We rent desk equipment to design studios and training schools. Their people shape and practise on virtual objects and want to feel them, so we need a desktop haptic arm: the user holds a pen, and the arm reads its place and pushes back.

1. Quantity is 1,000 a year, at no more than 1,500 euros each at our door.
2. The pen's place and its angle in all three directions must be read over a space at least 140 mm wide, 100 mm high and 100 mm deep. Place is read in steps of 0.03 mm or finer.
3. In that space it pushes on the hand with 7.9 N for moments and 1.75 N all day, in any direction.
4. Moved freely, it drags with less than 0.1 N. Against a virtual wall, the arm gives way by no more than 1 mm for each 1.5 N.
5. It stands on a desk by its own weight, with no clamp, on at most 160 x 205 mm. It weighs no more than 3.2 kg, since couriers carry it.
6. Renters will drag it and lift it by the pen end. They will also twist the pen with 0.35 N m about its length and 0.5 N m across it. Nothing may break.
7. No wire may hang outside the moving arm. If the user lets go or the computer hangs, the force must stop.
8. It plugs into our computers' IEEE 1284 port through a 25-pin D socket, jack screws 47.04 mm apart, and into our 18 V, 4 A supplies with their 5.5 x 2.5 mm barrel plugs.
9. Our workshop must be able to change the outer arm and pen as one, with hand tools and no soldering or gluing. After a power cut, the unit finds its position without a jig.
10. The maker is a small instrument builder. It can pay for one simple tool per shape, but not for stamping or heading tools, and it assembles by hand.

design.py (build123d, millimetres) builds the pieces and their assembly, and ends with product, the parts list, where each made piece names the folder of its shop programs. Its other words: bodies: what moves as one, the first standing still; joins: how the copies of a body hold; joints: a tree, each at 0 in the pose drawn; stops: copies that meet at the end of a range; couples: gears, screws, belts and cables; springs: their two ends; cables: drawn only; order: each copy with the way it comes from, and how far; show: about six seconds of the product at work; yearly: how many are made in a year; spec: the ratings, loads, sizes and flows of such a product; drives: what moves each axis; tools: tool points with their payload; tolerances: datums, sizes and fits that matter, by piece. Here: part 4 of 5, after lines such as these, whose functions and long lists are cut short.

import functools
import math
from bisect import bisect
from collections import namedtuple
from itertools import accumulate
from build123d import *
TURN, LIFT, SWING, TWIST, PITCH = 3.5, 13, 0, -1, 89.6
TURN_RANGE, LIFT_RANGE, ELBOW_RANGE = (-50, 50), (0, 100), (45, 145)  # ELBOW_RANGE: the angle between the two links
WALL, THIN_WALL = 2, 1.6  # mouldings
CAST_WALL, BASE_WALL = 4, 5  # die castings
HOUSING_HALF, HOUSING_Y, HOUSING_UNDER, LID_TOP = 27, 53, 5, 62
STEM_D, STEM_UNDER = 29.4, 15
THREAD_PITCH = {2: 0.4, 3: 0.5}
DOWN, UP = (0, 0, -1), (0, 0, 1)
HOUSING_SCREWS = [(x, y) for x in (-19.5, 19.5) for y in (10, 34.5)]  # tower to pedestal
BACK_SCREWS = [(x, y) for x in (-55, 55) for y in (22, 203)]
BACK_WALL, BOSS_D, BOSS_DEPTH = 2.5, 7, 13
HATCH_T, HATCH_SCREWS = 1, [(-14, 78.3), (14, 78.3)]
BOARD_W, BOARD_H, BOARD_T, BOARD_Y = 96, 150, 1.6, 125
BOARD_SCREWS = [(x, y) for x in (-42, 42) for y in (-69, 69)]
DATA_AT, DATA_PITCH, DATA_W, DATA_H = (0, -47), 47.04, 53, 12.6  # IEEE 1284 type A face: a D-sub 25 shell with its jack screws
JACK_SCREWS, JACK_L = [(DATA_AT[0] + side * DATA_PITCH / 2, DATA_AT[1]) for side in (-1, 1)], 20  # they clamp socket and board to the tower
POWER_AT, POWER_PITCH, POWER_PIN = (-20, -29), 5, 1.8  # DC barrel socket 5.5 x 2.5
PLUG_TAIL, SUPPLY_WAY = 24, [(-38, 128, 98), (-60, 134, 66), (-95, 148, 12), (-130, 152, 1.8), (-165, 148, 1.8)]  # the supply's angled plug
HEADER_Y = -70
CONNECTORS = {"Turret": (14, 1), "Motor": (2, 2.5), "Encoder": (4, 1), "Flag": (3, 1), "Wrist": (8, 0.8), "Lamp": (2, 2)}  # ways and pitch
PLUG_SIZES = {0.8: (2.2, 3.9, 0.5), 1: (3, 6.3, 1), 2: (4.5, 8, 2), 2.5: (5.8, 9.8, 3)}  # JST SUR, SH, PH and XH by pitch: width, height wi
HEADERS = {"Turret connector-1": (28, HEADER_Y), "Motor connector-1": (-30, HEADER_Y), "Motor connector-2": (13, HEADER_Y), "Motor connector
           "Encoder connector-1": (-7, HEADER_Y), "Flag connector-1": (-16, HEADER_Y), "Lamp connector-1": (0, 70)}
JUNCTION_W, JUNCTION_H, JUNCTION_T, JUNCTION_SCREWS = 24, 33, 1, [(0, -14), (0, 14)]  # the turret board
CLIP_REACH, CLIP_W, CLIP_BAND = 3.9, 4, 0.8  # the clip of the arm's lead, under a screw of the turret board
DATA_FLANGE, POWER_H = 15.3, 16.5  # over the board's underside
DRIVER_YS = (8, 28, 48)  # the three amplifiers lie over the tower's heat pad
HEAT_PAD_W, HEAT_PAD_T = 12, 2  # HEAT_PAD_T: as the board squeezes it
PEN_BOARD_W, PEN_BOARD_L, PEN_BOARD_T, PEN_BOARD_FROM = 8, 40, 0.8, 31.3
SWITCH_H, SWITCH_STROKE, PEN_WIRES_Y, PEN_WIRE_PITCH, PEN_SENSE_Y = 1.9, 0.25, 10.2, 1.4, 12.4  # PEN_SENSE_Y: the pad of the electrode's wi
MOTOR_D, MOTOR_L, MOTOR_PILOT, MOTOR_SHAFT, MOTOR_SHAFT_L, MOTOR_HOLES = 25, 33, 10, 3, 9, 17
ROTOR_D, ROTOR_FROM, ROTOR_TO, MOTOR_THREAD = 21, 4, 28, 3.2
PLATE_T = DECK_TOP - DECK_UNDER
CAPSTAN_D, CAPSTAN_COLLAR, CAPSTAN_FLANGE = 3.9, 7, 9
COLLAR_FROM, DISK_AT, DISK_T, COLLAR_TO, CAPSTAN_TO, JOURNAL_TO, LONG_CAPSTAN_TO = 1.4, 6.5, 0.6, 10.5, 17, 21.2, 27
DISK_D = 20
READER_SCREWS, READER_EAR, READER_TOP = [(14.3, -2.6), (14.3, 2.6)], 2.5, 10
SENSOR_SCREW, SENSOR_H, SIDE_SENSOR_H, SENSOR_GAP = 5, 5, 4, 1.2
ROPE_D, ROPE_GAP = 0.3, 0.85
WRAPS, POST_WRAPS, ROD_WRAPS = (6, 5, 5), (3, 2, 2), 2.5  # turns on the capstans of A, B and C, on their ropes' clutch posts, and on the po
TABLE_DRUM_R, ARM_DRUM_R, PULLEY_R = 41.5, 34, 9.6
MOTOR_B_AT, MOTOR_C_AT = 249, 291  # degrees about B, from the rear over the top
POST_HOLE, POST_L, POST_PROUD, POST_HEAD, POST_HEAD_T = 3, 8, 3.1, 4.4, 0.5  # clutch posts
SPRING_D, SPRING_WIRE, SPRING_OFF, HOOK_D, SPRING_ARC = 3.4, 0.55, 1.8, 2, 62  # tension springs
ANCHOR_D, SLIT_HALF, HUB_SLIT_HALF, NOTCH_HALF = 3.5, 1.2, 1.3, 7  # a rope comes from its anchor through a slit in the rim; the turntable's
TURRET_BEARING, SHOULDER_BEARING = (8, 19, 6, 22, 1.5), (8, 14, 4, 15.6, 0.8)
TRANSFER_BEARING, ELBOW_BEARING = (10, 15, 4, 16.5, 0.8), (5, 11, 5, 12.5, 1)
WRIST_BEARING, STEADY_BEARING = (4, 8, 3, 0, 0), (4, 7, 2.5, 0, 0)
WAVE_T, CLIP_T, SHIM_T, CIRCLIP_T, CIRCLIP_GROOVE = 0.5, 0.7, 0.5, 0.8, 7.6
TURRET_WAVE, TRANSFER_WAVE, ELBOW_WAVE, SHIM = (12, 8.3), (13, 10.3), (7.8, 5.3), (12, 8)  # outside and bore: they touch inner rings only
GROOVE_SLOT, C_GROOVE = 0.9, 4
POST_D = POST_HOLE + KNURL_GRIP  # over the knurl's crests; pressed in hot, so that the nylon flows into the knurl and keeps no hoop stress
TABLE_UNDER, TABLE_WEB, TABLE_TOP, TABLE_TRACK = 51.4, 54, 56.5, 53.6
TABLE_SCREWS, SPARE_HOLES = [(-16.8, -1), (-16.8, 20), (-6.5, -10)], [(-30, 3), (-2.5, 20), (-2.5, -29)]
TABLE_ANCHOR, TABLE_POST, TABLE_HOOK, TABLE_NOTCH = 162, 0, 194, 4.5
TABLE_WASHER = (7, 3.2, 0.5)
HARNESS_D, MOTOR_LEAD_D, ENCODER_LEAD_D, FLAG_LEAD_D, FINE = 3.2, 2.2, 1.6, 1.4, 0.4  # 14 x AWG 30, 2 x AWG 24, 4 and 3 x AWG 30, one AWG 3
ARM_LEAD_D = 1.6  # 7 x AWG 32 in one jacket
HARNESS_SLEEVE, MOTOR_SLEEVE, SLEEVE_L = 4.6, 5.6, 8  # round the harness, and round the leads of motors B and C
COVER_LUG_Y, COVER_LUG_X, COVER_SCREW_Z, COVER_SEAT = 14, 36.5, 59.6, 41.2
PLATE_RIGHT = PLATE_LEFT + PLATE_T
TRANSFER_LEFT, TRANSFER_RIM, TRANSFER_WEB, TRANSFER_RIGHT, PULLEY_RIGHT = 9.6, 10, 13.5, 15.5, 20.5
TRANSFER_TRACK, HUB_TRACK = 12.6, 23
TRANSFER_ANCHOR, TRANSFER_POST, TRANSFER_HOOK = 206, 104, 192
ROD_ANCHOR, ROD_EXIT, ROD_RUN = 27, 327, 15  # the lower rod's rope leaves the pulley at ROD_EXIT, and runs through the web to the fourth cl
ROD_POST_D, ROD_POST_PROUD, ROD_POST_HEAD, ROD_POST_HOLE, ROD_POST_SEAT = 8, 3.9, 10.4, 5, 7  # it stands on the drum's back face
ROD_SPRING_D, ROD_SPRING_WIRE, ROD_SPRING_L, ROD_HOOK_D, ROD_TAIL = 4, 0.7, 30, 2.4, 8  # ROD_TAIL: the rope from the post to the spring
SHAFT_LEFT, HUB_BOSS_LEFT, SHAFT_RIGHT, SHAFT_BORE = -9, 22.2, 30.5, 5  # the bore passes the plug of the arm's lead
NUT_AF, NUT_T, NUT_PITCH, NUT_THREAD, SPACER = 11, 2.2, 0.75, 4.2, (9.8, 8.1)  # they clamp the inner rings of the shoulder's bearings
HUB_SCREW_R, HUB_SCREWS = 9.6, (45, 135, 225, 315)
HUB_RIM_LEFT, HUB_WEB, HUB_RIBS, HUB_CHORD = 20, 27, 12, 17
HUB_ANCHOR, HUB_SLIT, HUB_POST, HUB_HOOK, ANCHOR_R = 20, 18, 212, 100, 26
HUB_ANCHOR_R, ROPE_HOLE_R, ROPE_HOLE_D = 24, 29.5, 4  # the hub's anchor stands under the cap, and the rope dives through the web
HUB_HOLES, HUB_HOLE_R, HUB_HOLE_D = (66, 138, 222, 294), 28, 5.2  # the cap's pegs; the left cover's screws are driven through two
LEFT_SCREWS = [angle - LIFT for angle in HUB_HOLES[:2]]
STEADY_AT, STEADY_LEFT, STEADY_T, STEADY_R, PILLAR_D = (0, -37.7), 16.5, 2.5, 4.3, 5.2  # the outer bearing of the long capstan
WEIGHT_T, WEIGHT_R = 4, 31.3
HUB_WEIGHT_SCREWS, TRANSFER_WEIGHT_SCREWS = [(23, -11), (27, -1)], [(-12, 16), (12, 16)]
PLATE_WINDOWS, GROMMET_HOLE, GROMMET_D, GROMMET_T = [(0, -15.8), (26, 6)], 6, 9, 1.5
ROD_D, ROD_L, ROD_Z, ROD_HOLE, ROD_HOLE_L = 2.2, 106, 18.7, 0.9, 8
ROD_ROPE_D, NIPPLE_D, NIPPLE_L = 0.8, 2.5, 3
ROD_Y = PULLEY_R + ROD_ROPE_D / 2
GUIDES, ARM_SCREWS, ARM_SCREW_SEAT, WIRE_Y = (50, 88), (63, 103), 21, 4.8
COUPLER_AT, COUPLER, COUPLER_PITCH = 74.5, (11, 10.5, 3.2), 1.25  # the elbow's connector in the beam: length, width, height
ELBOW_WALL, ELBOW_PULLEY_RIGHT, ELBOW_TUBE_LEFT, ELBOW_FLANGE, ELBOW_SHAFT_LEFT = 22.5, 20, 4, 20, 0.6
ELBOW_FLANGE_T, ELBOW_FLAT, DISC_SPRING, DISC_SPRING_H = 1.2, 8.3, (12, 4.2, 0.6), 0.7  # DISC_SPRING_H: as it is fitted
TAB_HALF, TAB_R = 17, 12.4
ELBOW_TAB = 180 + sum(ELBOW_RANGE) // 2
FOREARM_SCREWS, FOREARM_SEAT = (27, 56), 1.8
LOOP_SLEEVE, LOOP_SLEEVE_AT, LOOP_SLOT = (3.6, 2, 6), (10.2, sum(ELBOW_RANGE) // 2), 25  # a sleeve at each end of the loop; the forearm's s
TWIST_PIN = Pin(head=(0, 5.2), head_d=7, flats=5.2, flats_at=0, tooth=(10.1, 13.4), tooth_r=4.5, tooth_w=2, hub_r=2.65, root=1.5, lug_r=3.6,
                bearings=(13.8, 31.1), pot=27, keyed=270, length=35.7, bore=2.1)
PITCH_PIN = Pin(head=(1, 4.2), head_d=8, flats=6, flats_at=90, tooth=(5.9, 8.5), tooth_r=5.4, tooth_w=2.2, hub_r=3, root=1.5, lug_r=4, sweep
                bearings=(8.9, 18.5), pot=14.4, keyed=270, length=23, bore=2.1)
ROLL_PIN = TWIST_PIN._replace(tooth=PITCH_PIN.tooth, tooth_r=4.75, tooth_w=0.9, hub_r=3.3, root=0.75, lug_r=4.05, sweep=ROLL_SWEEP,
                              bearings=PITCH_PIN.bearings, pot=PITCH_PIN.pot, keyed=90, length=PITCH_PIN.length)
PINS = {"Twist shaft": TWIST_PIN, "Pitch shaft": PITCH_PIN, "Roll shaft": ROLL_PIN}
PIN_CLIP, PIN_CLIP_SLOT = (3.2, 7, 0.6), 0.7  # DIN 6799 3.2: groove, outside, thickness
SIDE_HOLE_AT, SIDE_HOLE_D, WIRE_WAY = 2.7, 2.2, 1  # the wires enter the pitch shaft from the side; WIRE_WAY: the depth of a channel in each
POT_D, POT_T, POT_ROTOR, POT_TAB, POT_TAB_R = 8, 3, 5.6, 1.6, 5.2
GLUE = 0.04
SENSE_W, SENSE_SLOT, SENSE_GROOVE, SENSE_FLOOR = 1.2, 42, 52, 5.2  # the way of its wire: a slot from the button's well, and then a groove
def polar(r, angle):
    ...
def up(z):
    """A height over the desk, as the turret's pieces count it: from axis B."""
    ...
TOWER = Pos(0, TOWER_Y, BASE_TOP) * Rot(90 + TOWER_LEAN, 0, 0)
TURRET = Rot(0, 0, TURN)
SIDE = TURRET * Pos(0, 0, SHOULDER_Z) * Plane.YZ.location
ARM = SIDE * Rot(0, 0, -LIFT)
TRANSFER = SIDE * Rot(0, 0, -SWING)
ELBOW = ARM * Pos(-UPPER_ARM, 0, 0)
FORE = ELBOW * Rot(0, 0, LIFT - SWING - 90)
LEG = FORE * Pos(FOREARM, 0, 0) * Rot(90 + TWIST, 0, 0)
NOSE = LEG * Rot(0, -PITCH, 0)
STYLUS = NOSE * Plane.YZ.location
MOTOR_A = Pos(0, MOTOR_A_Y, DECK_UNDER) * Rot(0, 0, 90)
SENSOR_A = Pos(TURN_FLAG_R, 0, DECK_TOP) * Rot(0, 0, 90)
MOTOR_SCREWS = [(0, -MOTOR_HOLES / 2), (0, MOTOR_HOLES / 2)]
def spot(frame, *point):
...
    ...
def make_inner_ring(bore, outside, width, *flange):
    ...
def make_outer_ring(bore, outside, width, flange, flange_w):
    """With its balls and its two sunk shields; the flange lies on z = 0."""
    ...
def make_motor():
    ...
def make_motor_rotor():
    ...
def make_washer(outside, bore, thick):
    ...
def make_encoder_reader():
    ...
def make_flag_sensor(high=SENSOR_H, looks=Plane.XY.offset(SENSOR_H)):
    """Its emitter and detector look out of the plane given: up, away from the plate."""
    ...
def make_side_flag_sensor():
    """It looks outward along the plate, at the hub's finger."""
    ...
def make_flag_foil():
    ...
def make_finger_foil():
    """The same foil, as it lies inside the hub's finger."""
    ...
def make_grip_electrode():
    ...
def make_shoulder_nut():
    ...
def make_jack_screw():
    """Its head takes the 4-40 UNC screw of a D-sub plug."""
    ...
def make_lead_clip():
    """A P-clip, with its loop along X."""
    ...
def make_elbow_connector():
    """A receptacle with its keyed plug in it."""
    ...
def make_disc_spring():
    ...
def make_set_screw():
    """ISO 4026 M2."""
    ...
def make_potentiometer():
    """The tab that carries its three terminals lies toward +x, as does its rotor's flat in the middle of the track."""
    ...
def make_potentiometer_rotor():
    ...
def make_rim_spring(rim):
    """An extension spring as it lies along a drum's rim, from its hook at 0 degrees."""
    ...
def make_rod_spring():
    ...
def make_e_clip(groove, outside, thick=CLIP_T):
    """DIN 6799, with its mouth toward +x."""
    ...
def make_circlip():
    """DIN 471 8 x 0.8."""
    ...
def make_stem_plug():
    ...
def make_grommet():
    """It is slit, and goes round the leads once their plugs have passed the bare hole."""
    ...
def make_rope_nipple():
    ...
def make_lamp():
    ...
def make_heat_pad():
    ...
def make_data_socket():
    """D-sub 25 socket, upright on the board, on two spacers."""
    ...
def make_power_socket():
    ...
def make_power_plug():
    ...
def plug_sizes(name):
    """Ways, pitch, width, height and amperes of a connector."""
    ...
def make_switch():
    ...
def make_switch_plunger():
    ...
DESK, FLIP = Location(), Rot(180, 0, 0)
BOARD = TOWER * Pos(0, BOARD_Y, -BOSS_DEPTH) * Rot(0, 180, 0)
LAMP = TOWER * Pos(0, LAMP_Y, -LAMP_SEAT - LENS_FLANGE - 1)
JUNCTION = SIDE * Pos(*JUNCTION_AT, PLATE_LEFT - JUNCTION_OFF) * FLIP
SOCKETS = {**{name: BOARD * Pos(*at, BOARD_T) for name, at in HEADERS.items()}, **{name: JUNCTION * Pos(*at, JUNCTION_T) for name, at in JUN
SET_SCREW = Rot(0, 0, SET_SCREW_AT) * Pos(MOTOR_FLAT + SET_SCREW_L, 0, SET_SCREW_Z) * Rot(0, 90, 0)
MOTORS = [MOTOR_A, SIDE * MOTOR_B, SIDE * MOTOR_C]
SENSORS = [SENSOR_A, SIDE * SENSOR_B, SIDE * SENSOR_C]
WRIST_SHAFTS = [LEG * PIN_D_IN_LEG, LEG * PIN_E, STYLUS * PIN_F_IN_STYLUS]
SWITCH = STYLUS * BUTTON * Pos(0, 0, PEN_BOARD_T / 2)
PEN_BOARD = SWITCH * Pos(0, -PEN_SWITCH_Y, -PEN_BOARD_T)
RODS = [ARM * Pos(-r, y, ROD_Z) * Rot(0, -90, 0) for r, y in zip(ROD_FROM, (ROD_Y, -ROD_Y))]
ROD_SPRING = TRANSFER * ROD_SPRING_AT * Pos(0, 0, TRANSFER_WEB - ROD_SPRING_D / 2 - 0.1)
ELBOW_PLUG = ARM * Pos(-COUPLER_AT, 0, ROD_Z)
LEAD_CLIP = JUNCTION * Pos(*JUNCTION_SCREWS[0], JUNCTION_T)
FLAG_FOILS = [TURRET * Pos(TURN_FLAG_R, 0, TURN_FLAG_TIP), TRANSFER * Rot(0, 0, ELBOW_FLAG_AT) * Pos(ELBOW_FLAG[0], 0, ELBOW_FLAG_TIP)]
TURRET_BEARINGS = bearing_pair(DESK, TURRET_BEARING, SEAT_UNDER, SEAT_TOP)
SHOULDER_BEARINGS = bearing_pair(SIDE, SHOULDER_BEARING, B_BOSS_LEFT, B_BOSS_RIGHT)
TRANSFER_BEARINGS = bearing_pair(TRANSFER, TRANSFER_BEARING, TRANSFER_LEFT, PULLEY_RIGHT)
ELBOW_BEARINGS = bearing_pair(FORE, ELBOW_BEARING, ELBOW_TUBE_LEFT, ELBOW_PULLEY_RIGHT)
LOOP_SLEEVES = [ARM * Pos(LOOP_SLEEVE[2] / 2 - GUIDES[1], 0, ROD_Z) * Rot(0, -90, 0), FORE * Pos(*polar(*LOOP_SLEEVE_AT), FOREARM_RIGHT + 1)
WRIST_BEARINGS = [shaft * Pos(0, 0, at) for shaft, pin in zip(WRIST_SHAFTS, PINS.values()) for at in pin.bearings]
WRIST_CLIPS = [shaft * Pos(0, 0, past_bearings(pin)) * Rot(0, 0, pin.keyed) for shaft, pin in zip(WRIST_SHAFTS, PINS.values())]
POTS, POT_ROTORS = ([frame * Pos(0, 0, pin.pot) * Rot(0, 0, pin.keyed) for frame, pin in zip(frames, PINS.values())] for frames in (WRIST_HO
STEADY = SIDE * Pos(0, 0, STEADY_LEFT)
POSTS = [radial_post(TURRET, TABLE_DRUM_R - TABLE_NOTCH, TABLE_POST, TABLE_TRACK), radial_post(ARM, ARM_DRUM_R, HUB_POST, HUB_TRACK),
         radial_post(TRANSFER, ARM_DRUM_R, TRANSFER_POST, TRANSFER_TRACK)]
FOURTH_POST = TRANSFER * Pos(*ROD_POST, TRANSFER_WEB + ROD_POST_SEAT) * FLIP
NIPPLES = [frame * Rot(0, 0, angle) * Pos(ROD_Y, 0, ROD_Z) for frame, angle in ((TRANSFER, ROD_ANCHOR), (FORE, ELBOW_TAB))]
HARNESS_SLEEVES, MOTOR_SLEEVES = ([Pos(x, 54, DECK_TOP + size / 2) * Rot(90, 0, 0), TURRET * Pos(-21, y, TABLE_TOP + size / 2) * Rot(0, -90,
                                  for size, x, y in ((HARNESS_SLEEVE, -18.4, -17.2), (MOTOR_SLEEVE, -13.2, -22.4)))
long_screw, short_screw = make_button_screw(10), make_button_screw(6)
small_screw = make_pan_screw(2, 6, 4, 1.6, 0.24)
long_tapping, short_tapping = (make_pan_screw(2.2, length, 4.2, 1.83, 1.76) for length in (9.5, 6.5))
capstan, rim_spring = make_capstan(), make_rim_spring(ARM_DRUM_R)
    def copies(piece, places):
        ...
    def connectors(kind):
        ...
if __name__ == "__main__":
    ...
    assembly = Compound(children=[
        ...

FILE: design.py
        *copies(long_screw, [TOWER * Pos(*at, -BOSS_DEPTH - BACK_WALL) * FLIP for at in BACK_SCREWS]),  # Rear screw
        TOWER * make_lamp_lens(),  # Lamp lens-1
        LAMP * make_lamp(),  # Lamp-1
        BOARD * make_main_board(),  # Main board-1
        *copies(short_screw, [BOARD * Pos(*at, BOARD_T) for at in BOARD_SCREWS]),  # Board screw
        BOARD * Pos(0, DRIVER_YS[1], -HEAT_PAD_T) * make_heat_pad(),  # Heat pad-1
        BOARD * Pos(DATA_AT) * make_data_socket(),  # Data socket-1
        *copies(make_jack_screw(), [BOARD * Pos(*at, DATA_FLANGE) for at in JACK_SCREWS]),  # Jack screw
        BOARD * Pos(POWER_AT) * make_power_socket(),  # Power socket-1
        BOARD * Pos(POWER_AT) * make_power_plug(),  # Power plug-1
        *connectors("Turret"),  # Turret connector
        *connectors("Motor"),  # Motor connector
        *connectors("Encoder"),  # Encoder connector
        *connectors("Flag"),  # Flag connector
        *connectors("Wrist"),  # Wrist connector
        *connectors("Lamp"),  # Lamp connector
        DESK * make_pedestal(),  # Pedestal-1
        *copies(long_screw, [TOWER * Pos(*at, -CAST_WALL) * FLIP for at in HOUSING_SCREWS]),  # Pedestal screw
        DESK * make_capstan_lid(),  # Capstan lid-1
        Pos(0, 0, HOUSING_UNDER - HATCH_T) * make_motor_hatch(),  # Motor hatch-1
        *copies(small_screw, [Pos(*at, HOUSING_UNDER - HATCH_T) * FLIP for at in HATCH_SCREWS]),  # Hatch screw
        *copies(make_motor(), MOTORS),  # Motor
        *copies(make_motor_rotor(), MOTORS),  # Motor rotor
        *copies(small_screw, [motor * Pos(*at, PLATE_T) for motor in MOTORS for at in MOTOR_SCREWS]),  # Motor screw
        *copies(capstan, MOTORS[::2]),  # Capstan
        MOTORS[1] * make_long_capstan(),  # Long capstan-1
        *copies(make_set_screw(), [motor * SET_SCREW for motor in MOTORS]),  # Capstan screw
        STEADY * make_capstan_steady(),  # Capstan steady-1
        STEADY * Pos(STEADY_RING) * make_outer_ring(*STEADY_BEARING),  # Steady bearing-1
        STEADY * Pos(STEADY_RING) * make_inner_ring(*STEADY_BEARING),  # Steady bearing ring-1
        STEADY * Pos(*STEADY_AT, STEADY_T) * long_screw,  # Steady screw-1
        *copies(make_washer(DISK_D, CAPSTAN_COLLAR + GLUE, DISK_T), [motor * Pos(0, 0, DISK_AT) for motor in MOTORS]),  # Encoder disk
        *copies(make_encoder_reader(), MOTORS),  # Encoder reader
        *copies(small_screw, [motor * Pos(*at, PLATE_T + READER_EAR) for motor in MOTORS for at in READER_SCREWS]),  # Reader screw
        *copies(make_flag_sensor(), SENSORS[::2]),  # Flag sensor
        SENSORS[1] * make_side_flag_sensor(),  # Side flag sensor-1
        *copies(small_screw, [sensor * Pos(SENSOR_SCREW, 0, READER_EAR) for sensor in SENSORS]),  # Sensor screw
        *copies(make_flag_foil(), FLAG_FOILS),  # Flag foil
        ARM * make_finger_foil(),  # Finger foil-1
        *copies(make_clutch_post(), POSTS),  # Clutch post
        FOURTH_POST * make_rod_post(),  # Rod post-1
        *copies(make_rope_nipple(), NIPPLES),  # Rope nipple
        *copies(make_washer(HARNESS_SLEEVE, HARNESS_D, SLEEVE_L), HARNESS_SLEEVES),  # Turret harness sleeve
        *copies(make_washer(MOTOR_SLEEVE, 2 * MOTOR_LEAD_D, SLEEVE_L), MOTOR_SLEEVES),  # Motor lead sleeve
        *copies(make_outer_ring(*TURRET_BEARING), TURRET_BEARINGS),  # Turret bearing
        *copies(make_inner_ring(*TURRET_BEARING), TURRET_BEARINGS),  # Turret bearing ring
        TURRET * make_spindle(),  # Spindle-1
        TURRET * Pos(0, 0, A_CLIP) * make_washer(*TURRET_WAVE, WAVE_T),  # Turret wave washer-1
        TURRET * Pos(0, 0, A_CLIP - CIRCLIP_T) * make_circlip(),  # Turret circlip-1
        Pos(0, 0, STEM_UNDER) * make_stem_plug(),  # Stem plug-1
        TURRET * make_turntable_drum(),  # Turntable drum-1
        *copies(make_washer(*TABLE_WASHER), [TURRET * Pos(*at, TABLE_WEB) for at in TABLE_SCREWS]),  # Turntable washer
        *copies(short_screw, [TURRET * Pos(*at, TABLE_WEB) * FLIP for at in TABLE_SCREWS]),  # Turntable screw
        TURRET * Pos(0, 0, TABLE_TRACK) * Rot(0, 0, TABLE_HOOK) * make_rim_spring(TABLE_DRUM_R),  # Turntable spring-1
        SIDE * make_turret_bracket(),  # Turret bracket-1
        JUNCTION * make_turret_board(),  # Turret board-1
        LEAD_CLIP * make_lead_clip(),  # Lead clip-1
        *copies(small_screw, [LEAD_CLIP * Pos(0, 0, CLIP_BAND), JUNCTION * Pos(*JUNCTION_SCREWS[1], JUNCTION_T)]),  # Turret board screw
        *copies(make_grommet(), [SIDE * Pos(at) for at in PLATE_WINDOWS]),  # Grommet
        SIDE * make_left_turret_cover(),  # Left turret cover-1
        *copies(long_tapping, [SIDE * Pos(*polar(HUB_HOLE_R, angle), PLATE_RIGHT) for angle in LEFT_SCREWS]),  # Left cover screw
        SIDE * make_right_turret_cover(),  # Right turret cover-1
        *copies(long_tapping, [SIDE * Pos(y, up(COVER_SCREW_Z), COVER_SEAT) for y in (-COVER_LUG_Y, COVER_LUG_Y)]),  # Right cover screw
        SIDE * make_balance_spring(),  # Balance spring-1
        *copies(make_outer_ring(*SHOULDER_BEARING), SHOULDER_BEARINGS),  # Shoulder bearing
        *copies(make_inner_ring(*SHOULDER_BEARING), SHOULDER_BEARINGS),  # Shoulder bearing ring
        ARM * make_shoulder_shaft(),  # Shoulder shaft-1
        *copies(short_tapping, [ARM * Pos(*polar(HUB_SCREW_R, angle), SHAFT_RIGHT) for angle in HUB_SCREWS]),  # Hub screw
        ARM * make_bearing_spacer(),  # Bearing spacer-1
        ARM * Pos(0, 0, B_SHIM) * make_washer(*SHIM, SHIM_T),  # Shim-1
        ARM * Pos(0, 0, B_NUT) * make_shoulder_nut(),  # Shoulder nut-1
        *copies(make_outer_ring(*TRANSFER_BEARING), TRANSFER_BEARINGS),  # Transfer bearing
        *copies(make_inner_ring(*TRANSFER_BEARING), TRANSFER_BEARINGS),  # Transfer bearing ring
        ARM * Pos(0, 0, B_STEP) * make_washer(*TRANSFER_WAVE, WAVE_T),  # Transfer wave washer-1
        TRANSFER * make_transfer_drum(),  # Transfer drum-1
        TRANSFER * Pos(0, 0, TRANSFER_WEB - WEIGHT_T) * make_transfer_weight(),  # Transfer weight-1
        ARM * Pos(0, 0, HUB_WEB - WEIGHT_T) * make_hub_weight(),  # Hub weight-1
        *copies(small_screw, [*(ARM * Pos(*at, HUB_WEB + WALL) for at in HUB_WEIGHT_SCREWS), *(TRANSFER * Pos(*at, TRANSFER_RIGHT) for at in TRANSFER_WEIGHT_SCREWS)]),  # Weight screw
        ARM * Pos(0, 0, HUB_TRACK) * Rot(0, 0, HUB_HOOK) * rim_spring,  # Drum spring-1
        TRANSFER * Pos(0, 0, TRANSFER_TRACK) * Rot(0, 0, TRANSFER_HOOK) * FLIP * rim_spring,  # Drum spring-2
        ROD_SPRING * make_rod_spring(),  # Rod spring-1
        ARM * make_upper_arm(),  # Upper arm-1
        ARM * make_upper_arm_cover(),  # Upper arm cover-1
        *copies(short_tapping, [ARM * Pos(-r, 0, ARM_SCREW_SEAT + THIN_WALL) for r in ARM_SCREWS]),  # Arm screw
        ARM * make_hub_cap(),  # Hub cap-1
        *copies(make_transfer_rod(), RODS),  # Transfer rod
        ELBOW * make_elbow_shaft(),  # Elbow shaft-1
        ELBOW * Pos(0, 0, ELBOW_WALL + WALL) * make_disc_spring(),  # Elbow disc spring-1
        ELBOW * Pos(0, 0, ELBOW_WALL + WALL + DISC_SPRING_H) * short_screw,  # Elbow screw-1
        ELBOW * make_elbow_cap(),  # Elbow cap-1
        *copies(make_outer_ring(*ELBOW_BEARING), ELBOW_BEARINGS),  # Elbow bearing
        *copies(make_inner_ring(*ELBOW_BEARING), ELBOW_BEARINGS),  # Elbow bearing ring
        ELBOW * Pos(0, 0, C_CLIP) * make_washer(*ELBOW_WAVE, WAVE_T),  # Elbow wave washer-1
        FORE * Pos(0, 0, C_CLIP - CLIP_T) * Rot(0, 0, 180) * make_e_clip(C_GROOVE, 9),  # Elbow clip-1
        FORE * make_forearm(),  # Forearm-1
        FORE * FLIP * make_forearm_cover(),  # Forearm cover-1
        *copies(short_tapping, [FORE * Pos(x, 0, FOREARM_SEAT) for x in FOREARM_SCREWS]),  # Forearm screw
        ELBOW_PLUG * make_elbow_connector(),  # Elbow connector-1
        *copies(make_washer(*LOOP_SLEEVE), LOOP_SLEEVES),  # Harness sleeve
        WRIST_SHAFTS[0] * make_twist_shaft(),  # Twist shaft-1
        WRIST_SHAFTS[1] * make_pitch_shaft(),  # Pitch shaft-1
        WRIST_SHAFTS[2] * make_roll_shaft(),  # Roll shaft-1
        *copies(make_e_clip(*PIN_CLIP), WRIST_CLIPS),  # Wrist clip
        *copies(make_outer_ring(*WRIST_BEARING), WRIST_BEARINGS),  # Wrist bearing
        *copies(make_inner_ring(*WRIST_BEARING), WRIST_BEARINGS),  # Wrist bearing ring
        *copies(make_ferrule(), [FORE * FERRULE_SEATS[0], LEG * FERRULE_SEATS[1]]),  # Ferrule
        *copies(make_potentiometer(), POTS),  # Potentiometer
        *copies(make_potentiometer_rotor(), POT_ROTORS),  # Potentiometer rotor
        LEG * make_wrist_leg(),  # Wrist leg-1
        LEG * make_wrist_leg_back(),  # Wrist leg back-1
        NOSE * make_nose(),  # Nose-1
        NOSE * make_nose_top(),  # Nose top-1
        STYLUS * make_stylus_barrel(),  # Stylus barrel-1
        STYLUS * make_grip_electrode(),  # Grip electrode-1
        STYLUS * make_grip(),  # Grip-1
        STYLUS * make_stylus_tail(),  # Stylus tail-1
        PEN_BOARD * make_stylus_board(),  # Stylus board-1
        SWITCH * make_switch(),  # Switch-1
        SWITCH * make_switch_plunger(),  # Switch plunger-1
        STYLUS * BUTTON * make_button(),  # Button-1
    ])


# ================================================================ product
def each(name, *numbers):
    return [f"{name}-{k}" for k in numbers]


def ones(*names):
    return [f"{name}-1" for name in names]


def made(name, material, finish, **more):
    return {name: {"folder": name.lower().replace(" ", "_"), "material": material, "finish": finish, **more}}


def unit(name, material, finish, grams, **more):
    return {"bought": name, "material": material, "finish": finish, "grams": grams, **more}


def bearing(name, code, sizes, grams):
    title = f"{'flanged ' * bool(sizes[3])}ball bearing {code} {sizes[0]} x {sizes[1]} x {sizes[2]}"
    return {name: unit(title, "bearing steel 100Cr6", "steel", 0.75 * grams), f"{name} ring": unit(title, "bearing steel 100Cr6", "steel", 0.25 * grams)}


def hinge(name, on, moves, frame, z, sense=1, **more):
    return {"name": name, "type": "hinge", "on": on, "moves": moves, "at": spot(frame, 0, 0, z), "axis": way(frame, 0, 0, sense), **more}


def put(copies, frame, direction, travel):
    return {"put": [copies] if isinstance(copies, str) else copies, "from": way(frame, *direction), "travel": travel}


def put_by(copy, frame, *moves):
    return {"put": [copy], "path": [way(frame, *move) for move in moves]}


def group(name, first, *steps):
    return {"group": name, "steps": [{"put": [first]}, *steps]}


def rings(name, k):
    return [f"{name}-{k}", f"{name} ring-{k}"]


CAPSTANS = ["Capstan-1", "Long capstan-1", "Capstan-2"]
FLAG_SENSORS = ["Flag sensor-1", "Side flag sensor-1", "Flag sensor-2"]
SHAFTS = ones(*PINS)


def drive_steps(k):
    """Motor k with its capstan, encoder and flag sensor."""
    motor, sensor = MOTORS[k - 1], SENSORS[k - 1]
    return [put([f"Motor-{k}", f"Motor rotor-{k}"], motor, DOWN, 50), put(each("Motor screw", 2 * k - 1, 2 * k), motor, UP, 25),
            group(f"capstan {k}", CAPSTANS[k - 1], put(f"Encoder disk-{k}", motor, UP, 25)), put(f"@capstan {k}", motor, UP, 30), put(f"Capstan screw-{k}", motor * SET_SCREW, UP, 5),
            put_by(f"Encoder reader-{k}", motor, (3.6, 0, 0), (0, 0, 30)), put(each("Reader screw", 2 * k - 1, 2 * k), motor, UP, 30),
            put(FLAG_SENSORS[k - 1], sensor, UP, 30), put(f"Sensor screw-{k}", sensor, UP, 30)]


def wrist_steps(k):
    """Wrist shaft k with its bearings, potentiometer and clip."""
    shaft = WRIST_SHAFTS[k - 1]
    return group(f"wrist shaft {k}", SHAFTS[k - 1], put(rings("Wrist bearing", 2 * k - 1), shaft, UP, 25), put([f"Potentiometer-{k}", f"Potentiometer rotor-{k}"], shaft, UP, 12),
                 put(rings("Wrist bearing", 2 * k), shaft, UP, 8), put(f"Wrist clip-{k}", WRIST_CLIPS[k - 1], (-1, 0, 0), 10))


def on_wrist_shaft(k):
    return [SHAFTS[k - 1], *each("Wrist bearing ring", 2 * k - 1, 2 * k), f"Potentiometer rotor-{k}", f"Wrist clip-{k}"]


def round_wrist_shaft(k):
    return [*each("Wrist bearing", 2 * k - 1, 2 * k), f"Potentiometer-{k}"]


def on_motor(k):
    return [f"Motor-{k}", *each("Motor screw", 2 * k - 1, 2 * k), f"Encoder reader-{k}", *each("Reader screw", 2 * k - 1, 2 * k), FLAG_SENSORS[k - 1], f"Sensor screw-{k}"]


def on(body, frame, *points):
    """Points (x, y, z) of a body, some with the line that the cable follows there: (x, y, z, dx, dy, dz)."""
    return [(body, Vector(spot(frame, *point[:3])), Vector(way(frame, *point[3:])) if point[3:] else None, False) for point in points]


def bundle(*legs):
    """The middle line of several cables that run together."""
    return [(*entry[:3], True) for leg in legs for entry in leg]


def cable(d, finish, *legs, aside=(0, 0)):
    """A cable through the points of its legs, heading along the circle through each one's neighbours. aside: its place in a bundle, radius and angle."""
    bodies, points, lines, shared = zip(*(entry for leg in legs for entry in leg))
    steps = [b - a for a, b in zip(points, points[1:])]
    heads = [steps[0], *(a / a.length ** 2 + b / b.length ** 2 for a, b in zip(steps, steps[1:])), steps[-1]]
    heads = [(head if line is None else line * head.dot(line)).normalized() for head, line in zip(heads, lines)]
    across, through = Vector(1, 0.1, 0), []
    for body, point, head, bundled in zip(bodies, points, heads, shared):
        across = (across - head * across.dot(head)).normalized()
        u, v = polar(*aside) if bundled else (0, 0)
        through.append([body, tuple(point + across * u + head.cross(across) * v), tuple(head)])
    return {"d": d, "finish": finish, "through": through}


def round_rim(rim, z, *angles, rope=ROPE_D):
    return [(*polar(rim + rope / 2 + 0.05, angle), z, *polar(1, angle + 90), 0) for angle in angles]


def wraps(d, z0, z1, start, turns, rope=ROPE_D):
    """Round the z axis on a barrel of diameter d, from the angle start; negative turns go clockwise."""
    count = round(abs(turns) * 6)
    return [(*polar((d + rope) / 2 + 0.08, start + 360 * turns * k / count), z0 + (z1 - z0) * k / count) for k in range(count + 1)]


def anchored(rim, z, anchor, slit, go):
    """A rope's loop on its anchor (radius, angle), and its way to the slit in the rim."""
    x, y = polar(*anchor)
    return [*((x + u, y + v, w) for u, v, w in wraps(ANCHOR_D + 0.1, z - 0.6, z - 0.3, slit - 10 * go, 5 / 6 * go)), (*polar(rim - 2.6, slit), z - 0.6)]


def drive_rope(k, drum, frame, rim, z, start, slit, capstan, sweep, post_at, eye):
    """From the anchor to the rim, capstan k, rim, clutch post, spring. Angles are about the drum; sweep is the capstan's travel round it.

    The wraps walk along the capstan as it turns, so the rope lies on the rim as a helix about the height z."""
    go, motor, turns, post_turns = math.copysign(1, capstan - slit), MOTORS[k - 1], WRAPS[k - 1], POST_WRAPS[k - 1]
    band = turns * ROPE_D
    walk = ROPE_D * (2 * rim + ROPE_D) / (CAPSTAN_D + ROPE_D) / 360
    lay = lambda angle: z + go * walk * (min(max(angle, sweep[0]), sweep[1]) - sum(sweep) / 2)
    track = (motor.inverse() * frame * Pos(0, 0, lay(capstan))).position.Z
    toward = 180 if k == 1 else 0  # where the drum lies from the motor
    stride = lambda a, b: [a + (b - a) * n / (count := math.ceil(abs(b - a) / 18)) for n in range(math.ceil(abs(b - a) / 18) + 1)]
    laid = lambda a, b, side: [point for angle in stride(a, b) for point in round_rim(rim, lay(angle) + side * band / 2, angle)]
    barrel = POST_L - POST_PROUD + 0.45
    return cable(ROPE_D, ROPE,
                 on(drum, frame, *start, (*polar(rim - 1, slit), z - 0.8), *round_rim(rim + 0.3, z - 1, slit + go * 2), *laid(slit + go * 7, capstan - go * 7, -1)),
                 on(f"rotor {'ABC'[k - 1]}", motor, *wraps(CAPSTAN_D, track - band / 2, track + band / 2, toward, -turns * go)),
                 on(drum, frame, *laid(capstan + go * 7, post_at - go * 9.5, 1)),
                 on(drum, POSTS[k - 1], *wraps(POST_D, barrel, barrel + post_turns * ROPE_D + 0.2, 180, -post_turns * go)),
                 on(drum, frame, *round_rim(rim, z + 0.7, *stride(post_at + go * 12, eye - go * 15)), *round_rim(rim + 0.5, z + 0.3, eye - go * 8),
                    (*polar(rim + SPRING_OFF, eye - go * 1.2), z)))


def on_pulley(*angles):
    return round_rim(PULLEY_R, ROD_Z, *angles, rope=ROD_ROPE_D)


def plug_end(name, x, y):
    """From a plug of the main board, round the board's edge, and through the tower's window at x, y."""
    side, high, top = -HEADERS[name][0], BOARD_Y + HEADER_Y, -BOSS_DEPTH - BOARD_T - plug_sizes(name)[3]
    return on("frame", TOWER, (side, high, top, *UP), ((3 * side + x) / 4, (high + y) / 2, -32.4), ((side + 2 * x) / 3, y, -22), (x, y, -8), (x, y, 0))


def plug_side(name, x, y):
    """Where a lead meets the side of a plug of the turret board; x and y are -1, 0 or 1 in the board's axes."""
    ways, pitch, wide, high, _ = plug_sizes(name)
    return on("turret", SOCKETS[name], (x * pitch * (ways + 0.6) / 2, y * (wide - 0.4) / 2, high - 1))


def motor_end(body, motor, side):
    """Along the can into the terminal block, from the motor's face (1) or from its back (-1)."""
    at = 3.5 - MOTOR_L + 2.5 * side
    return on(body, motor, *((MOTOR_D / 2 + 1.3, 0, z, *UP) for z in (at + 1.5 * side, at)))


def through_sleeve(body, sleeve, length=SLEEVE_L):
    return on(body, sleeve, (0, 0, -0.5, *UP), (0, 0, length + 0.5, *UP))


def in_bore(body, k, *heights):
    return on(body, WRIST_SHAFTS[k - 1], *((0, 0, z, *UP) for z in heights))


def pot_end(k, y, inward=0.0):
    """Along the channel to a terminal on the tab of potentiometer k."""
    house, run = (("forearm", 6.5), ("nose", 4), ("nose", 5))[k - 1]
    return on(house, POTS[k - 1], *((POT_TAB_R - 0.3 - inward, y, POT_T + z, *UP) for z in (run, 0)))


def pot_start(k, y):
    """The second wire of a terminal, which goes on toward the stylus."""
    return pot_end(k, y, FINE)[::-1]


def pen_end(k):
    return on("stylus", PEN_BOARD, (0.9 * (k - 1.5), PEN_WIRES_Y + 2.2, -1.4), (PEN_WIRE_PITCH * (k - 1.5), PEN_WIRES_Y, 0))


LEAD, ROPE = "black rubber", "#d8c890 plastic"
ELBOW_ANGLE = 90 - LIFT + SWING
# The wrist harness crosses the elbow as a free loop between two sleeves, 50 long where the elbow's stops ask 43. It goes on through the three hollow wrist shafts, and twists along their bores.
TO_WRIST = bundle(through_sleeve("upper arm", LOOP_SLEEVES[0], LOOP_SLEEVE[2]),
                  on("upper arm", ARM, *((-r, y, ROD_Z) for r, y in ((96.5, 4), (103, 6), (108, 3.5), (110, -2), (114, -6), (119, -5.5)))),
                  on("forearm", ELBOW, (13.3, -1.4, ROD_Z - 0.2), (11.2, 2.1, ROD_Z - 1.6)), through_sleeve("forearm", LOOP_SLEEVES[1], LOOP_SLEEVE[2]),
                  on("forearm", FORE, (*polar(10.2, 75), 3.2), (9, 6.2, 1.5), (17, 5.8, 1), (FOREARM_SCREWS[0], 5.8, 1), (FOREARM_SCREWS[1], 5.2, 0)))

TO_PITCH = bundle(on("forearm", FORE, (61, 2.4, 0)), in_bore("forearm", 1, TWIST_PIN.length + 0.5, TWIST_PIN.length - 3), in_bore("leg", 1, 4, 0),
                  on("leg", LEG, (-26.5, -1.3, 0), (-23, -5, 0), (-15, -8.4, 0), (-8, -9.8, 0)), on("leg", WRIST_SHAFTS[1], (0, -1.8, SIDE_HOLE_AT, 0, 1, 0)),
                  in_bore("leg", 2, SIDE_HOLE_AT + 1.8, 8), in_bore("nose", 2, PITCH_PIN.length - 4, PITCH_PIN.length - 1))
TO_ROLL = bundle(on("nose", NOSE, (2.4, 11.4, 0, 1, 0, 0), (5.2, 8.6, 0, 0, 1, 0)))
TO_STYLUS = bundle(on("nose", NOSE, (5.3, 2.2, 0, 0, 1, 0)), in_bore("nose", 3, ROLL_PIN.length, ROLL_PIN.length - 3), in_bore("stylus", 3, 4, 1),
                   on("stylus", STYLUS, (0, -1.15, PEN_BOARD_FROM + 0.3), (0, -1.6, PEN_BOARD_FROM + 4)))
PAST_PITCH, PAST_ROLL = (bundle(on("nose", NOSE, point)) for point in ((-2.4, 11.45, 0, 1, 0, 0), (5, 6.4, 0, 0, 1, 0)))
SUPPLY, SIGNAL, TERMINAL = "red plastic", "white plastic", 0.5  # supply and ground lie so far to each side of a wiper's terminal
WRIST_WIRES = [(SUPPLY, [pot_end(1, -TERMINAL)]), (SIGNAL, [pot_end(1, 0)]), (SIGNAL, [TO_PITCH, PAST_PITCH, pot_end(2, 0)]), (SIGNAL, [TO_PITCH, TO_ROLL, PAST_ROLL, pot_end(3, 0)]),
               *((SIGNAL, [TO_PITCH, TO_ROLL, TO_STYLUS, pen_end(k)]) for k in (1, 2)), (LEAD, [pot_end(1, TERMINAL)])]
WRIST_LINKS = [(colour, legs, place) for colour, y, pad, place in ((SUPPLY, -TERMINAL, 0, 0), (LEAD, TERMINAL, 3, 60))
               for legs in ([pot_start(1, y), TO_PITCH, PAST_PITCH, pot_end(2, y)], [pot_start(2, y), PAST_PITCH, TO_ROLL, PAST_ROLL, pot_end(3, y)], [pot_start(3, y), TO_STYLUS, pen_end(pad)])]
# the leads of motors B and C, side by side from the tower to the front left of the turret
TO_MOTORS = bundle(on("frame", DESK, (-4.3, 73.9, 48)), through_sleeve("frame", MOTOR_SLEEVES[0]), on("frame", DESK, (-14, 34.5, 47.4), (-8.5, 24.8, 46.4), (5, 22.5, 46.3), (17.9, 12.5, 46.3)),
                   on("turret", TURRET, (20.6, -2.8, 46.4), (13, -18.5, 47.4), (-4, -21.3, 49.9), (-12.5, -21.6, 56.1)), through_sleeve("turret", MOTOR_SLEEVES[1]))
HUB_LOOP = [*anchored(ARM_DRUM_R, HUB_WEB + WALL + 1.2, (HUB_ANCHOR_R, HUB_ANCHOR), HUB_ANCHOR + 50, -1)[:-1],
            (*polar(ROPE_HOLE_R - 0.8, HUB_ANCHOR), HUB_WEB + WALL), (*polar(ROPE_HOLE_R, HUB_ANCHOR), HUB_WEB - 1), (*polar(ARM_DRUM_R - 2.8, HUB_SLIT), HUB_TRACK - 0.4)]

# Rails: +18 V, 4 A, from the outside supply through the power socket, a fuse and a series diode. A relay, which drops on loss of grip, on the
#   host's timeout, on overspeed or on a hot winding, passes it to three bridges (3.6 A each; a motor takes 0.6 A lasting, and 2.65 A at 16.5 V at peak). There are no brakes.
#   The controller works each winding's heat out from its measured current, and cuts the force back to the lasting one before the relay has to drop.
#   The bridges' rail is charged through 47 ohms before the relay closes, and the controller reads it back.
#   +5 V, 0.3 A, from the board's regulator: encoders, flag sensors and relay. +3.3 V, 0.1 A: controller, port, current sensing, potentiometers and stylus board.
# Motors A, B and C: bridges U1, U2 and U3, each with a choke, a current sensor and a lead of its own (AWG 24, 13 A/mm2 at peak).
# Encoder A: counter 1, encoder lead. Flag A: input 1, flag lead. Lamp: the relay, lamp lead.
# Encoders B and C: counters 2 and 3. Flags B and C: inputs 2 and 3. Each by its own lead to the turret board, and on by the turret harness.
# Potentiometers D, E and F: three analogue inputs. Button and grip sensor: inputs 4 and 5. All by the wrist harness, the elbow's connector, the arm's lead,
#   the turret board and the turret harness.
# Drive ropes: a fused braid of high-modulus polyethylene and liquid-crystal polyester, which bears the small capstans; it breaks at 130 N and carries 43 N at 7.9 N.
#   At a friction of 0.12 a post's two turns hold 4.5 times a spring's 11 N, and let it draw in rope under 2.5 N; a capstan's five slip only under 0.8 N.
#   The turret's rope has three and six, for a stronger motor: its post holds 9.6 times the 11 N, and lets the spring draw in rope under 1.1 N.
# Rods' ropes: stainless 7 x 19, 0.8 thick, on pulleys of 25 times that. They carry 107 N at 7.9 N and break at 480 N; each side gives 2.5 N/mm at the wrist.
#   The tail is pulled with 55 N while it is wrapped, so that neither side goes slack. At a friction of 0.15 the post holds 11 times the spring's 16 N;
#   if the ropes stretch, the spring draws in the slack at the next hard push.
CABLES = [
    # ropes of the three drives
    drive_rope(1, "turret", TURRET, TABLE_DRUM_R, TABLE_TRACK, anchored(TABLE_DRUM_R, TABLE_TRACK, (TABLE_DRUM_R - 8, TABLE_ANCHOR), TABLE_ANCHOR - 4, -1), TABLE_ANCHOR - 4,
               90 - TURN, [90 + end for end in TURN_RANGE], TABLE_POST, TABLE_HOOK + SPRING_ARC - 360),
    drive_rope(2, "upper arm", ARM, ARM_DRUM_R, HUB_TRACK, HUB_LOOP, HUB_SLIT, MOTOR_B_AT + LIFT - 360, [MOTOR_B_AT + end - 360 for end in LIFT_RANGE],
               HUB_POST - 360, HUB_HOOK + SPRING_ARC - 360),
    drive_rope(3, "transfer drum", TRANSFER, ARM_DRUM_R, TRANSFER_TRACK, anchored(ARM_DRUM_R, TRANSFER_TRACK, (ANCHOR_R, TRANSFER_ANCHOR), TRANSFER_ANCHOR + 5, 1), TRANSFER_ANCHOR + 5,
               MOTOR_C_AT + SWING, [MOTOR_C_AT + lift + bend - 90 for lift, bend in zip(LIFT_RANGE, ELBOW_RANGE)], TRANSFER_POST + 360, TRANSFER_HOOK - SPRING_ARC + 360),
    # the rods' ropes: round the elbow through a nipple in its tab, to a nipple in the transfer drum's tab, and to the fourth clutch post and spring
    cable(ROD_ROPE_D, "steel", on("upper rod", RODS[0], (0, 0, ROD_L - 3), (0, 0, ROD_L + 1)), on("upper arm", ELBOW, *on_pulley(90)),
          on("forearm", FORE, *on_pulley(ELBOW_TAB - 35, ELBOW_TAB, ELBOW_TAB + 25)), on("upper arm", ELBOW, *on_pulley(270)), on("lower rod", RODS[1], (0, 0, ROD_L + 1), (0, 0, ROD_L - 3))),
    cable(ROD_ROPE_D, "steel", on("upper rod", RODS[0], (0, 0, 3), (0, 0, -1)), on("upper arm", ARM, *on_pulley(90)), on("transfer drum", TRANSFER, *on_pulley(ROD_ANCHOR + TAB_HALF, ROD_ANCHOR - 5))),
    cable(ROD_ROPE_D, "steel", on("lower rod", RODS[1], (0, 0, 3), (0, 0, -1)), on("upper arm", ARM, *on_pulley(270)), on("transfer drum", TRANSFER, *on_pulley(ROD_EXIT)),
          on("transfer drum", TRANSFER * CHUTE, (4.6, 0, ROD_Z - 0.8), (11.4, 0, TRANSFER_WEB + 0.6)),
          on("transfer drum", TRANSFER * ROD_POST_AT, *wraps(ROD_POST_D, TRANSFER_WEB - 0.45, TRANSFER_WEB - 0.45 - ROD_WRAPS * (ROD_ROPE_D + 0.05), 90, -ROD_WRAPS, ROD_ROPE_D)),
          on("transfer drum", ROD_SPRING, (ROD_SPRING_L + 0.8, 0, 0))),
    # supply lead, and the leads of the tower and the pedestal
    cable(3.5, LEAD, on("frame", BOARD * Pos(POWER_AT), (PLUG_TAIL, 0, POWER_H + 7), (PLUG_TAIL + 6, 0, POWER_H + 7)), on("frame", DESK, *SUPPLY_WAY)),
    *(cable(0.9, colour, on("frame", LAMP, (x, 0, -4), (x, 0, -9), (x, -6.5, -16)), on("frame", SOCKETS["Lamp connector-1"], *((-x, 0, plug_sizes("Lamp")[3] + z) for z in (1, 0))))
      for x, colour in ((-1.2, "red plastic"), (1.2, LEAD))),
    cable(MOTOR_LEAD_D, "red plastic", plug_end("Motor connector-1", 10.3, 38.7), on("frame", DESK, (11.1, 71.8, 47.8), (14.3, 69.5, 41), (10.5, 66, 30), (2, 59.5, 21.5)), motor_end("frame", MOTOR_A, 1)),
    cable(ENCODER_LEAD_D, LEAD, plug_end("Encoder connector-1", 3, 36), on("frame", DESK, (1, 68, 49.5)), on("frame", MOTOR_A, (14, 0, READER_TOP - 1), (DISK_D / 2 + 1.7, 0, READER_TOP - 1))),
    cable(FLAG_LEAD_D, LEAD, plug_end("Flag connector-1", 6, 33), on("frame", DESK, (8.5, 64, 45.5), (12.9, 44.6, 44.9), (18.6, 33.2, 45.4), (31, 21, 45), (35, 5.5, 45)),
          on("frame", SENSOR_A, (0, -3.5, 1.3), (0, -2, 1.3))),
    # turret harness and motor leads: between sleeves that take the pull, their slack lies in the pedestal's dish as a loose spiral round the bearing, inside the stops
    cable(HARNESS_D, LEAD, plug_end("Turret connector-1", -8, 32.6), on("frame", DESK, (-13.6, 64.8, 46.7)), through_sleeve("frame", HARNESS_SLEEVES[0]),
          on("frame", DESK, (-17.3, 34, 48.2), (-10.4, 22.3, 45.9), (3, 18.5, 45.8), (15, 10.5, 45.8)),
          on("turret", TURRET, (17.9, -2.3, 45.7), (10.8, -14.5, 46.5), (-3.5, -17, 49.7), (-12.2, -17.4, 55.4)), through_sleeve("turret", HARNESS_SLEEVES[1]),
          on("turret", TURRET, (-39.6, -11.6, 61.9), (-37.8, -1.6, 75), (-28, 0, 84), (-17, -2, 86), (-9.8, -12, 88.3), (-8.9, -17.6, 91.5)), plug_side("Turret connector-2", 0, 1)),
    cable(MOTOR_LEAD_D, "red plastic", plug_end("Motor connector-2", -6.1, 34.8), TO_MOTORS, on("turret", TURRET, (-39, -15.4, 63.9), (-43.1, -9.4, 78.2)), motor_end("turret", MOTORS[1], -1),
          aside=(MOTOR_LEAD_D / 2, 70)),
    cable(MOTOR_LEAD_D, "red plastic", plug_end("Motor connector-3", -2.3, 34.5), TO_MOTORS, on("turret", TURRET, (-43.8, -12.9, 57.5), (-39.9, 2.9, 69.4), (-42.5, 4.9, 76.1)), motor_end("turret", MOTORS[2], -1),
          aside=(MOTOR_LEAD_D / 2, 270)),
    # leads in the turret
    *(cable(ENCODER_LEAD_D, LEAD, on("turret", MOTORS[k - 1], (DISK_D / 2 + 1.7, 0, READER_TOP - 1.2)),
            on("turret", SIDE, (4.4 * x, -19.1, 6.5), (x, -16.4, 1.5, *UP), (x, -16.4, -1, *UP), (x - 2.5, -13.5, -7), (-9, y, -9)), plug_side(f"Encoder connector-{k}", 1, 0))
      for k, x, y in ((2, -0.85, -4.5), (3, 0.85, 0.5))),
    cable(FLAG_LEAD_D, LEAD, on("turret", SENSORS[1], (-2.5, 0, 2.5), (-3.5, 0.1, 2.5)),
          on("turret", SIDE, (31.9, 7.4, 5.7), (28.6, 5.2, 5), (25.4, 5.8, 1.5), (25.2, 7.6, -2.4), (8.8, 21.3, -8.7), (-8, 9, -8.8), (-18, 6.3, -8.9)), plug_side("Flag connector-2", 1, 0)),
    cable(FLAG_LEAD_D, LEAD, on("turret", SENSORS[2], (-2.5, 0, 2.5), (-3.5, 0.1, 2.5)),
          on("turret", SIDE, (-11, -16.2, 5.8), (-5.1, -16.2, 7.1), (0, -14.8, 1.5, *UP), (0, -14.8, -1.5, *UP), (-2.1, -11.7, -6.6), (-8.4, -6.9, -7.1), (-17.5, -4.2, -9.4)),
          plug_side("Flag connector-3", 1, 0)),
    # the arm's lead: its turret plug goes end on through the shoulder shaft, along which the lead twists; a clip takes the pull off that plug
    cable(ARM_LEAD_D, LEAD, on("upper arm", ELBOW_PLUG, (COUPLER[0] / 2, WIRE_Y - 1, 0, 1, 0, 0)),
          on("upper arm", ARM, (-ARM_SCREWS[0], WIRE_Y, ROD_Z), (-GUIDES[0], WIRE_Y, ROD_Z), (-34, 2.5, ROD_Z + 0.3), (-25.5, 0.3, 22.8), (-21, 0, 28), (-13, 0, 31.8), (-4.2, 0, 32.2, 1, 0, 0),
             (1.2, 0, 26.8, *UP), (0, 0, 15, *UP), (0, 0, 5, *UP)),
          on("turret", SIDE, (0, -1, SHAFT_LEFT + 2.5, *UP), (-0.5, 4.6, -12.1, -0.2, 1, 0), (-3.5, 11.5, -11.2), (-9.5, 17, -8)),
          on("turret", LEAD_CLIP, *((x, -CLIP_REACH, ARM_LEAD_D / 2 + CLIP_BAND, 1, 0, 0) for x in (CLIP_W + 1, -CLIP_W - 0.5))),
          on("turret", SIDE, (-32.6, 14.2, -5.8, 0, 1, 0), (-27.8, 9.4, -6.5, 1, 0, 0)), plug_side("Wrist connector-1", -1, 0)),
    # wrist harness: a finished lead, whose bare ends are drawn through the bores together and soldered. Supply and ground go on from sensor to sensor, so a bore has six wires at most
    *(cable(FINE, colour, on("upper arm", ELBOW_PLUG, (-COUPLER[0] / 2, COUPLER_PITCH * (k - 3), 0, 1, 0, 0)), TO_WRIST, *end, aside=(0.45 * (k < 6), 60 * k))
      for k, (colour, end) in enumerate(WRIST_WIRES)),
    *(cable(FINE, colour, *legs, aside=(0.45, place)) for colour, legs, place in WRIST_LINKS),
    # the electrode's wire is soldered to the inside of the copper tape, over its groove; three fingers on the grip add about 6 pF
    cable(FINE, SIGNAL, on("stylus", PEN_BOARD, (0, PEN_SENSE_Y, PEN_BOARD_T, *UP)),
          on("stylus", STYLUS, (0, SENSE_FLOOR - 1.4, SENSE_SLOT - 2.6), (0, SENSE_FLOOR + 0.3, SENSE_SLOT, *UP), (0, barrel_r(SENSE_GROOVE - 2) - FINE / 2, SENSE_GROOVE - 2, *UP))),
]

PAINT, SHELL, STEEL = "#38373c paint", "#38373c plastic", "stainless steel"
BLACK_OXIDE = "blackened stainless steel"  # the rods' post and spring pass over the elbow's flag sensor, which must see only its foil
NYLON = "PA6-GF30"
ARM_PLASTIC = "PPS-GF40"
MOTOR = "coreless DC motor 25 x 33 on ball bearings, shaft with a flat, 18 V, 5.2 ohm, 15 mN m at 0.6 A, 66 mN m peak"
POTENTIOMETER = "hollow-shaft sensing potentiometer 8 x 3 with a locating tab, 10 k, conductive plastic, endless, 340 degrees of track"
TACT_SWITCH = "tactile switch 4.2 x 2.8 x 1.9, surface mount, 2 N"
ELBOW_TRAVEL = [end - ELBOW_ANGLE for end in ELBOW_RANGE]
ROD_RATE = math.radians(ROD_Y)  # mm a degree
OFF_THE_DESK = {"shoulder": 45, "elbow": 45}
RATED, PEAK, SPEED = 0.24, 1.07, 400  # 1.75 N and 7.9 N at the end of the upper arm

product = {
    "name": "Desktop haptic arm",
    "yearly": 1000,
    "pieces": {
        **made("Base", "zinc", PAINT), **made("Tower", "zinc", PAINT), **made("Pedestal", "zinc", PAINT),
        **made("Rear cover", "ABS", SHELL), **made("Capstan lid", "ABS", SHELL), **made("Lamp lens", "PC", "#c8d820 plastic"),
        **made("Motor hatch", "steel DC01", PAINT), **made("Main board", "FR4", "green plastic"), **made("Stylus board", "FR4", "green plastic"),
        **made("Turret board", "FR4", "green plastic"), **made("Capstan steady", "stainless steel 304", STEEL),
        **made("Turret bracket", "aluminium A380", "aluminium"), **made("Left turret cover", "ABS", SHELL), **made("Right turret cover", "ABS", SHELL),
        **{name: entry for title in ("Capstan", "Long capstan", "Spindle", "Bearing spacer", "Elbow shaft", *PINS, "Clutch post")
           for name, entry in made(title, "stainless steel 303", STEEL).items()},
        **made("Rod post", "stainless steel 303", BLACK_OXIDE),
        **{name: entry for title in ("Turntable drum", "Transfer drum", "Forearm", "Forearm cover",
                                     "Wrist leg", "Wrist leg back", "Nose", "Nose top", "Stylus barrel", "Stylus tail")
           for name, entry in made(title, NYLON, SHELL).items()},
        **made("Upper arm", ARM_PLASTIC, SHELL), **made("Upper arm cover", ARM_PLASTIC, SHELL),
        **made("Shoulder shaft", "stainless steel 303", STEEL,
               threads=[{"male": True, "d": SHOULDER_BEARING[0], "pitch": NUT_PITCH, "from": [0, 0, SHAFT_LEFT], "to": [0, 0, SHAFT_LEFT + NUT_THREAD]}]),
        **made("Hub cap", "ABS", SHELL), **made("Elbow cap", "ABS", SHELL), **made("Button", "ABS", SHELL), **made("Grip", "TPE", "black rubber"),
        **made("Transfer weight", "brass C260", "brass"), **made("Hub weight", "brass C260", "brass"), **made("Transfer rod", "aluminium 6061-T6", "aluminium"),
        **made("Balance spring", "spring steel", "steel"), **made("Ferrule", "aluminium 6061-T6", PAINT),
        "Motor": unit(MOTOR, "steel", "steel", 62, threads=[{"male": False, "d": 2, "pitch": THREAD_PITCH[2], "from": [*at, 0], "to": [*at, -MOTOR_THREAD]} for at in MOTOR_SCREWS]),
        "Motor rotor": unit(MOTOR, "steel", "copper", 10),
        "Encoder disk": unit("code wheel 20 x 7 x 0.6, 1000 lines", "glass", "clear", 0.4),
        "Encoder reader": unit("optical encoder reader module, 2 channels, 5 V", "PC", "black plastic", 0.8),
        "Flag sensor": unit("reflective optical sensor with Schmitt trigger, open collector, 5 V", "PC", "black plastic", 0.3),
        "Side flag sensor": unit("reflective optical sensor with Schmitt trigger, side-looking, open collector, 5 V", "PC", "black plastic", 0.3),
        **{f"{name} foil": unit("bright aluminium foil tape, self-adhesive, 3 x 0.1, 10 long", "aluminium 1050-H14", "aluminium", 0.01, flexible=True) for name in ("Flag", "Finger")},
        "Grip electrode": unit("copper foil tape, self-adhesive, 30 x 0.06, 36 long", "copper", "copper", 0.5, flexible=True),
        "Potentiometer": unit(POTENTIOMETER, "PBT-GF30", "black plastic", 0.25), "Potentiometer rotor": unit(POTENTIOMETER, "PBT-GF30", "white plastic", 0.05),
        "Switch": unit(TACT_SWITCH, "PA6", "black plastic", 0.05), "Switch plunger": unit(TACT_SWITCH, "PA6", "white plastic", 0.01),
        **bearing("Turret bearing", "F698ZZ", TURRET_BEARING, 8.4), **bearing("Shoulder bearing", "MF148ZZ", SHOULDER_BEARING, 2.2),
        **bearing("Transfer bearing", "F6700ZZ MC5", TRANSFER_BEARING, 2.1),
        **bearing("Elbow bearing", "F685ZZ MC5", ELBOW_BEARING, 2.2), **bearing("Wrist bearing", "MR84ZZ", WRIST_BEARING, 0.56),
        **bearing("Steady bearing", "MR74ZZ", STEADY_BEARING, 0.32),
        "Turntable spring": unit("extension spring 3.4 x 0.55 x 34, with eyes", "stainless steel 304", STEEL, 0.93, flexible=True),
        "Drum spring": unit("extension spring 3.4 x 0.55 x 28, with eyes", "stainless steel 304", STEEL, 0.74, flexible=True),
        "Rod spring": unit("extension spring 4 x 0.7 x 24, with eyes, black oxide", "stainless steel 304", BLACK_OXIDE, 0.88, flexible=True),
        "Rope nipple": unit("rope nipple 2.5 x 3, swaged", "stainless steel 304", STEEL, 0.1),
        **{f"{name} wave washer": unit(f"wave washer for bearing preload {outside} x {bore} x 0.15, 1 mm free, 15 N at 0.5 mm", "stainless spring steel 301", STEEL, 0.05, flexible=True)
           for name, (outside, bore) in (("Turret", TURRET_WAVE), ("Transfer", TRANSFER_WAVE), ("Elbow", ELBOW_WAVE))},
        "Turret circlip": unit("shaft circlip DIN 471 8 x 0.8, groove 7.6 x 0.9", "spring steel", "blackened spring steel", 0.235, flexible=True),
        "Shoulder nut": unit("thin hexagon nut M8 x 0.75, 11 across flats, 2.2 thick, with thread lock", "mild steel S235", "zinc steel", 0.95,
                             threads=[{"male": False, "d": SHOULDER_BEARING[0], "pitch": NUT_PITCH, "from": [0, 0, 0], "to": [0, 0, -NUT_T]}]),
        "Elbow clip": {"bought": "DIN6799 4"}, "Wrist clip": {"bought": "DIN6799 3.2"}, "Turntable washer": {"bought": "ISO7089 M3"},
        "Elbow disc spring": unit("disc spring washer 12 x 4.2 x 0.6, 1 mm free, 560 N at 0.7 mm", "spring steel", "blackened spring steel", 0.47, flexible=True),
        "Shim": unit("shim for inner rings 8 x 12 x 0.5", "stainless steel 304", STEEL, 0.25),
        "Foot pad": {"bought": "FOOT 8x2.2"}, "Lamp": {"bought": "LED 3", "finish": "#c8d820 plastic"},
        "Heat pad": unit("soft thermal gap pad 12 x 56 x 2.5, 3 W/mK, squeezed to 2", "silicone", "grey rubber", 4.4),
        "Data socket": unit("D-sub 25 socket, upright, on two spacers", "steel", "zinc steel", 13),
        "Jack screw": unit("D-sub jack screw M3 x 20, 4-40 UNC in its head, 5 across flats", "mild steel S235", "zinc steel", 1.7,
                           threads=[{"male": True, "d": 3, "pitch": THREAD_PITCH[3], "from": [0, 0, 0], "to": [0, 0, -JACK_L]}]),
        "Power plug": unit("DC plug 5.5 x 2.5, angled, on the lead of the 18 V 4 A supply", "PVC", "black rubber", 4),
        "Power socket": unit("DC socket 5.5 x 2.5, upright, 24 V 5 A", "PBT-GF30", "black plastic", 2),
        **{f"{name} connector": unit(f"{name.lower()} header with keyed plug, {ways} ways, {pitch} mm pitch, {PLUG_SIZES[pitch][2]} A", "PA6", "white plastic", 0.05 * ways * pitch)
           for name, (ways, pitch) in CONNECTORS.items()},
        "Elbow connector": unit("wire-to-wire connector, receptacle with keyed plug, 7 ways, 1.25 mm pitch, 1 A", "PA6", "white plastic", 0.35),
        "Lead clip": unit("P-clip for a 1.6 mm cable, M2", "PA6", "white plastic", 0.05, flexible=True),
        "Grommet": unit("slit rubber grommet for a 6 mm hole, 6 x 4, 1.5 mm panel", "rubber", "black rubber", 0.23, flexible=True),
        "Stem plug": unit("ribbed push-in plug for a 24 mm bore", "LDPE", "black plastic", 0.8, flexible=True),
        "Harness sleeve": unit("chloroprene cable sleeve 3.6 x 2 x 6", "rubber", "black rubber", 0.05),
        "Turret harness sleeve": unit("chloroprene cable sleeve 4.6 x 3.2 x 8", "rubber", "black rubber", 0.09),
        "Motor lead sleeve": unit("chloroprene cable sleeve 5.6 x 4.4 x 8", "rubber", "black rubber", 0.1),
        # the motor, capstan, steady, reader, sensor, weight and turntable screws go in with thread lock, and the elbow screw has a dry locking patch; the M3 on plastic at 0.3 N m
        **{f"{name} screw": {"bought": size, "finish": "blackened steel"} for size, names in {
            "ISO7380 M3x10": ("Base", "Rear", "Pedestal", "Steady"), "ISO7380 M3x6": ("Board", "Turntable", "Elbow"),
            "ISO7045 M2x6": ("Hatch", "Motor", "Reader", "Sensor", "Weight", "Turret board"), "ISO4026 M2x3": ("Capstan",),
            "TAPPING 2.2x9.5": ("Left cover", "Right cover"), "TAPPING 2.2x6.5": ("Arm", "Forearm", "Hub")}.items() for name in names},
    },
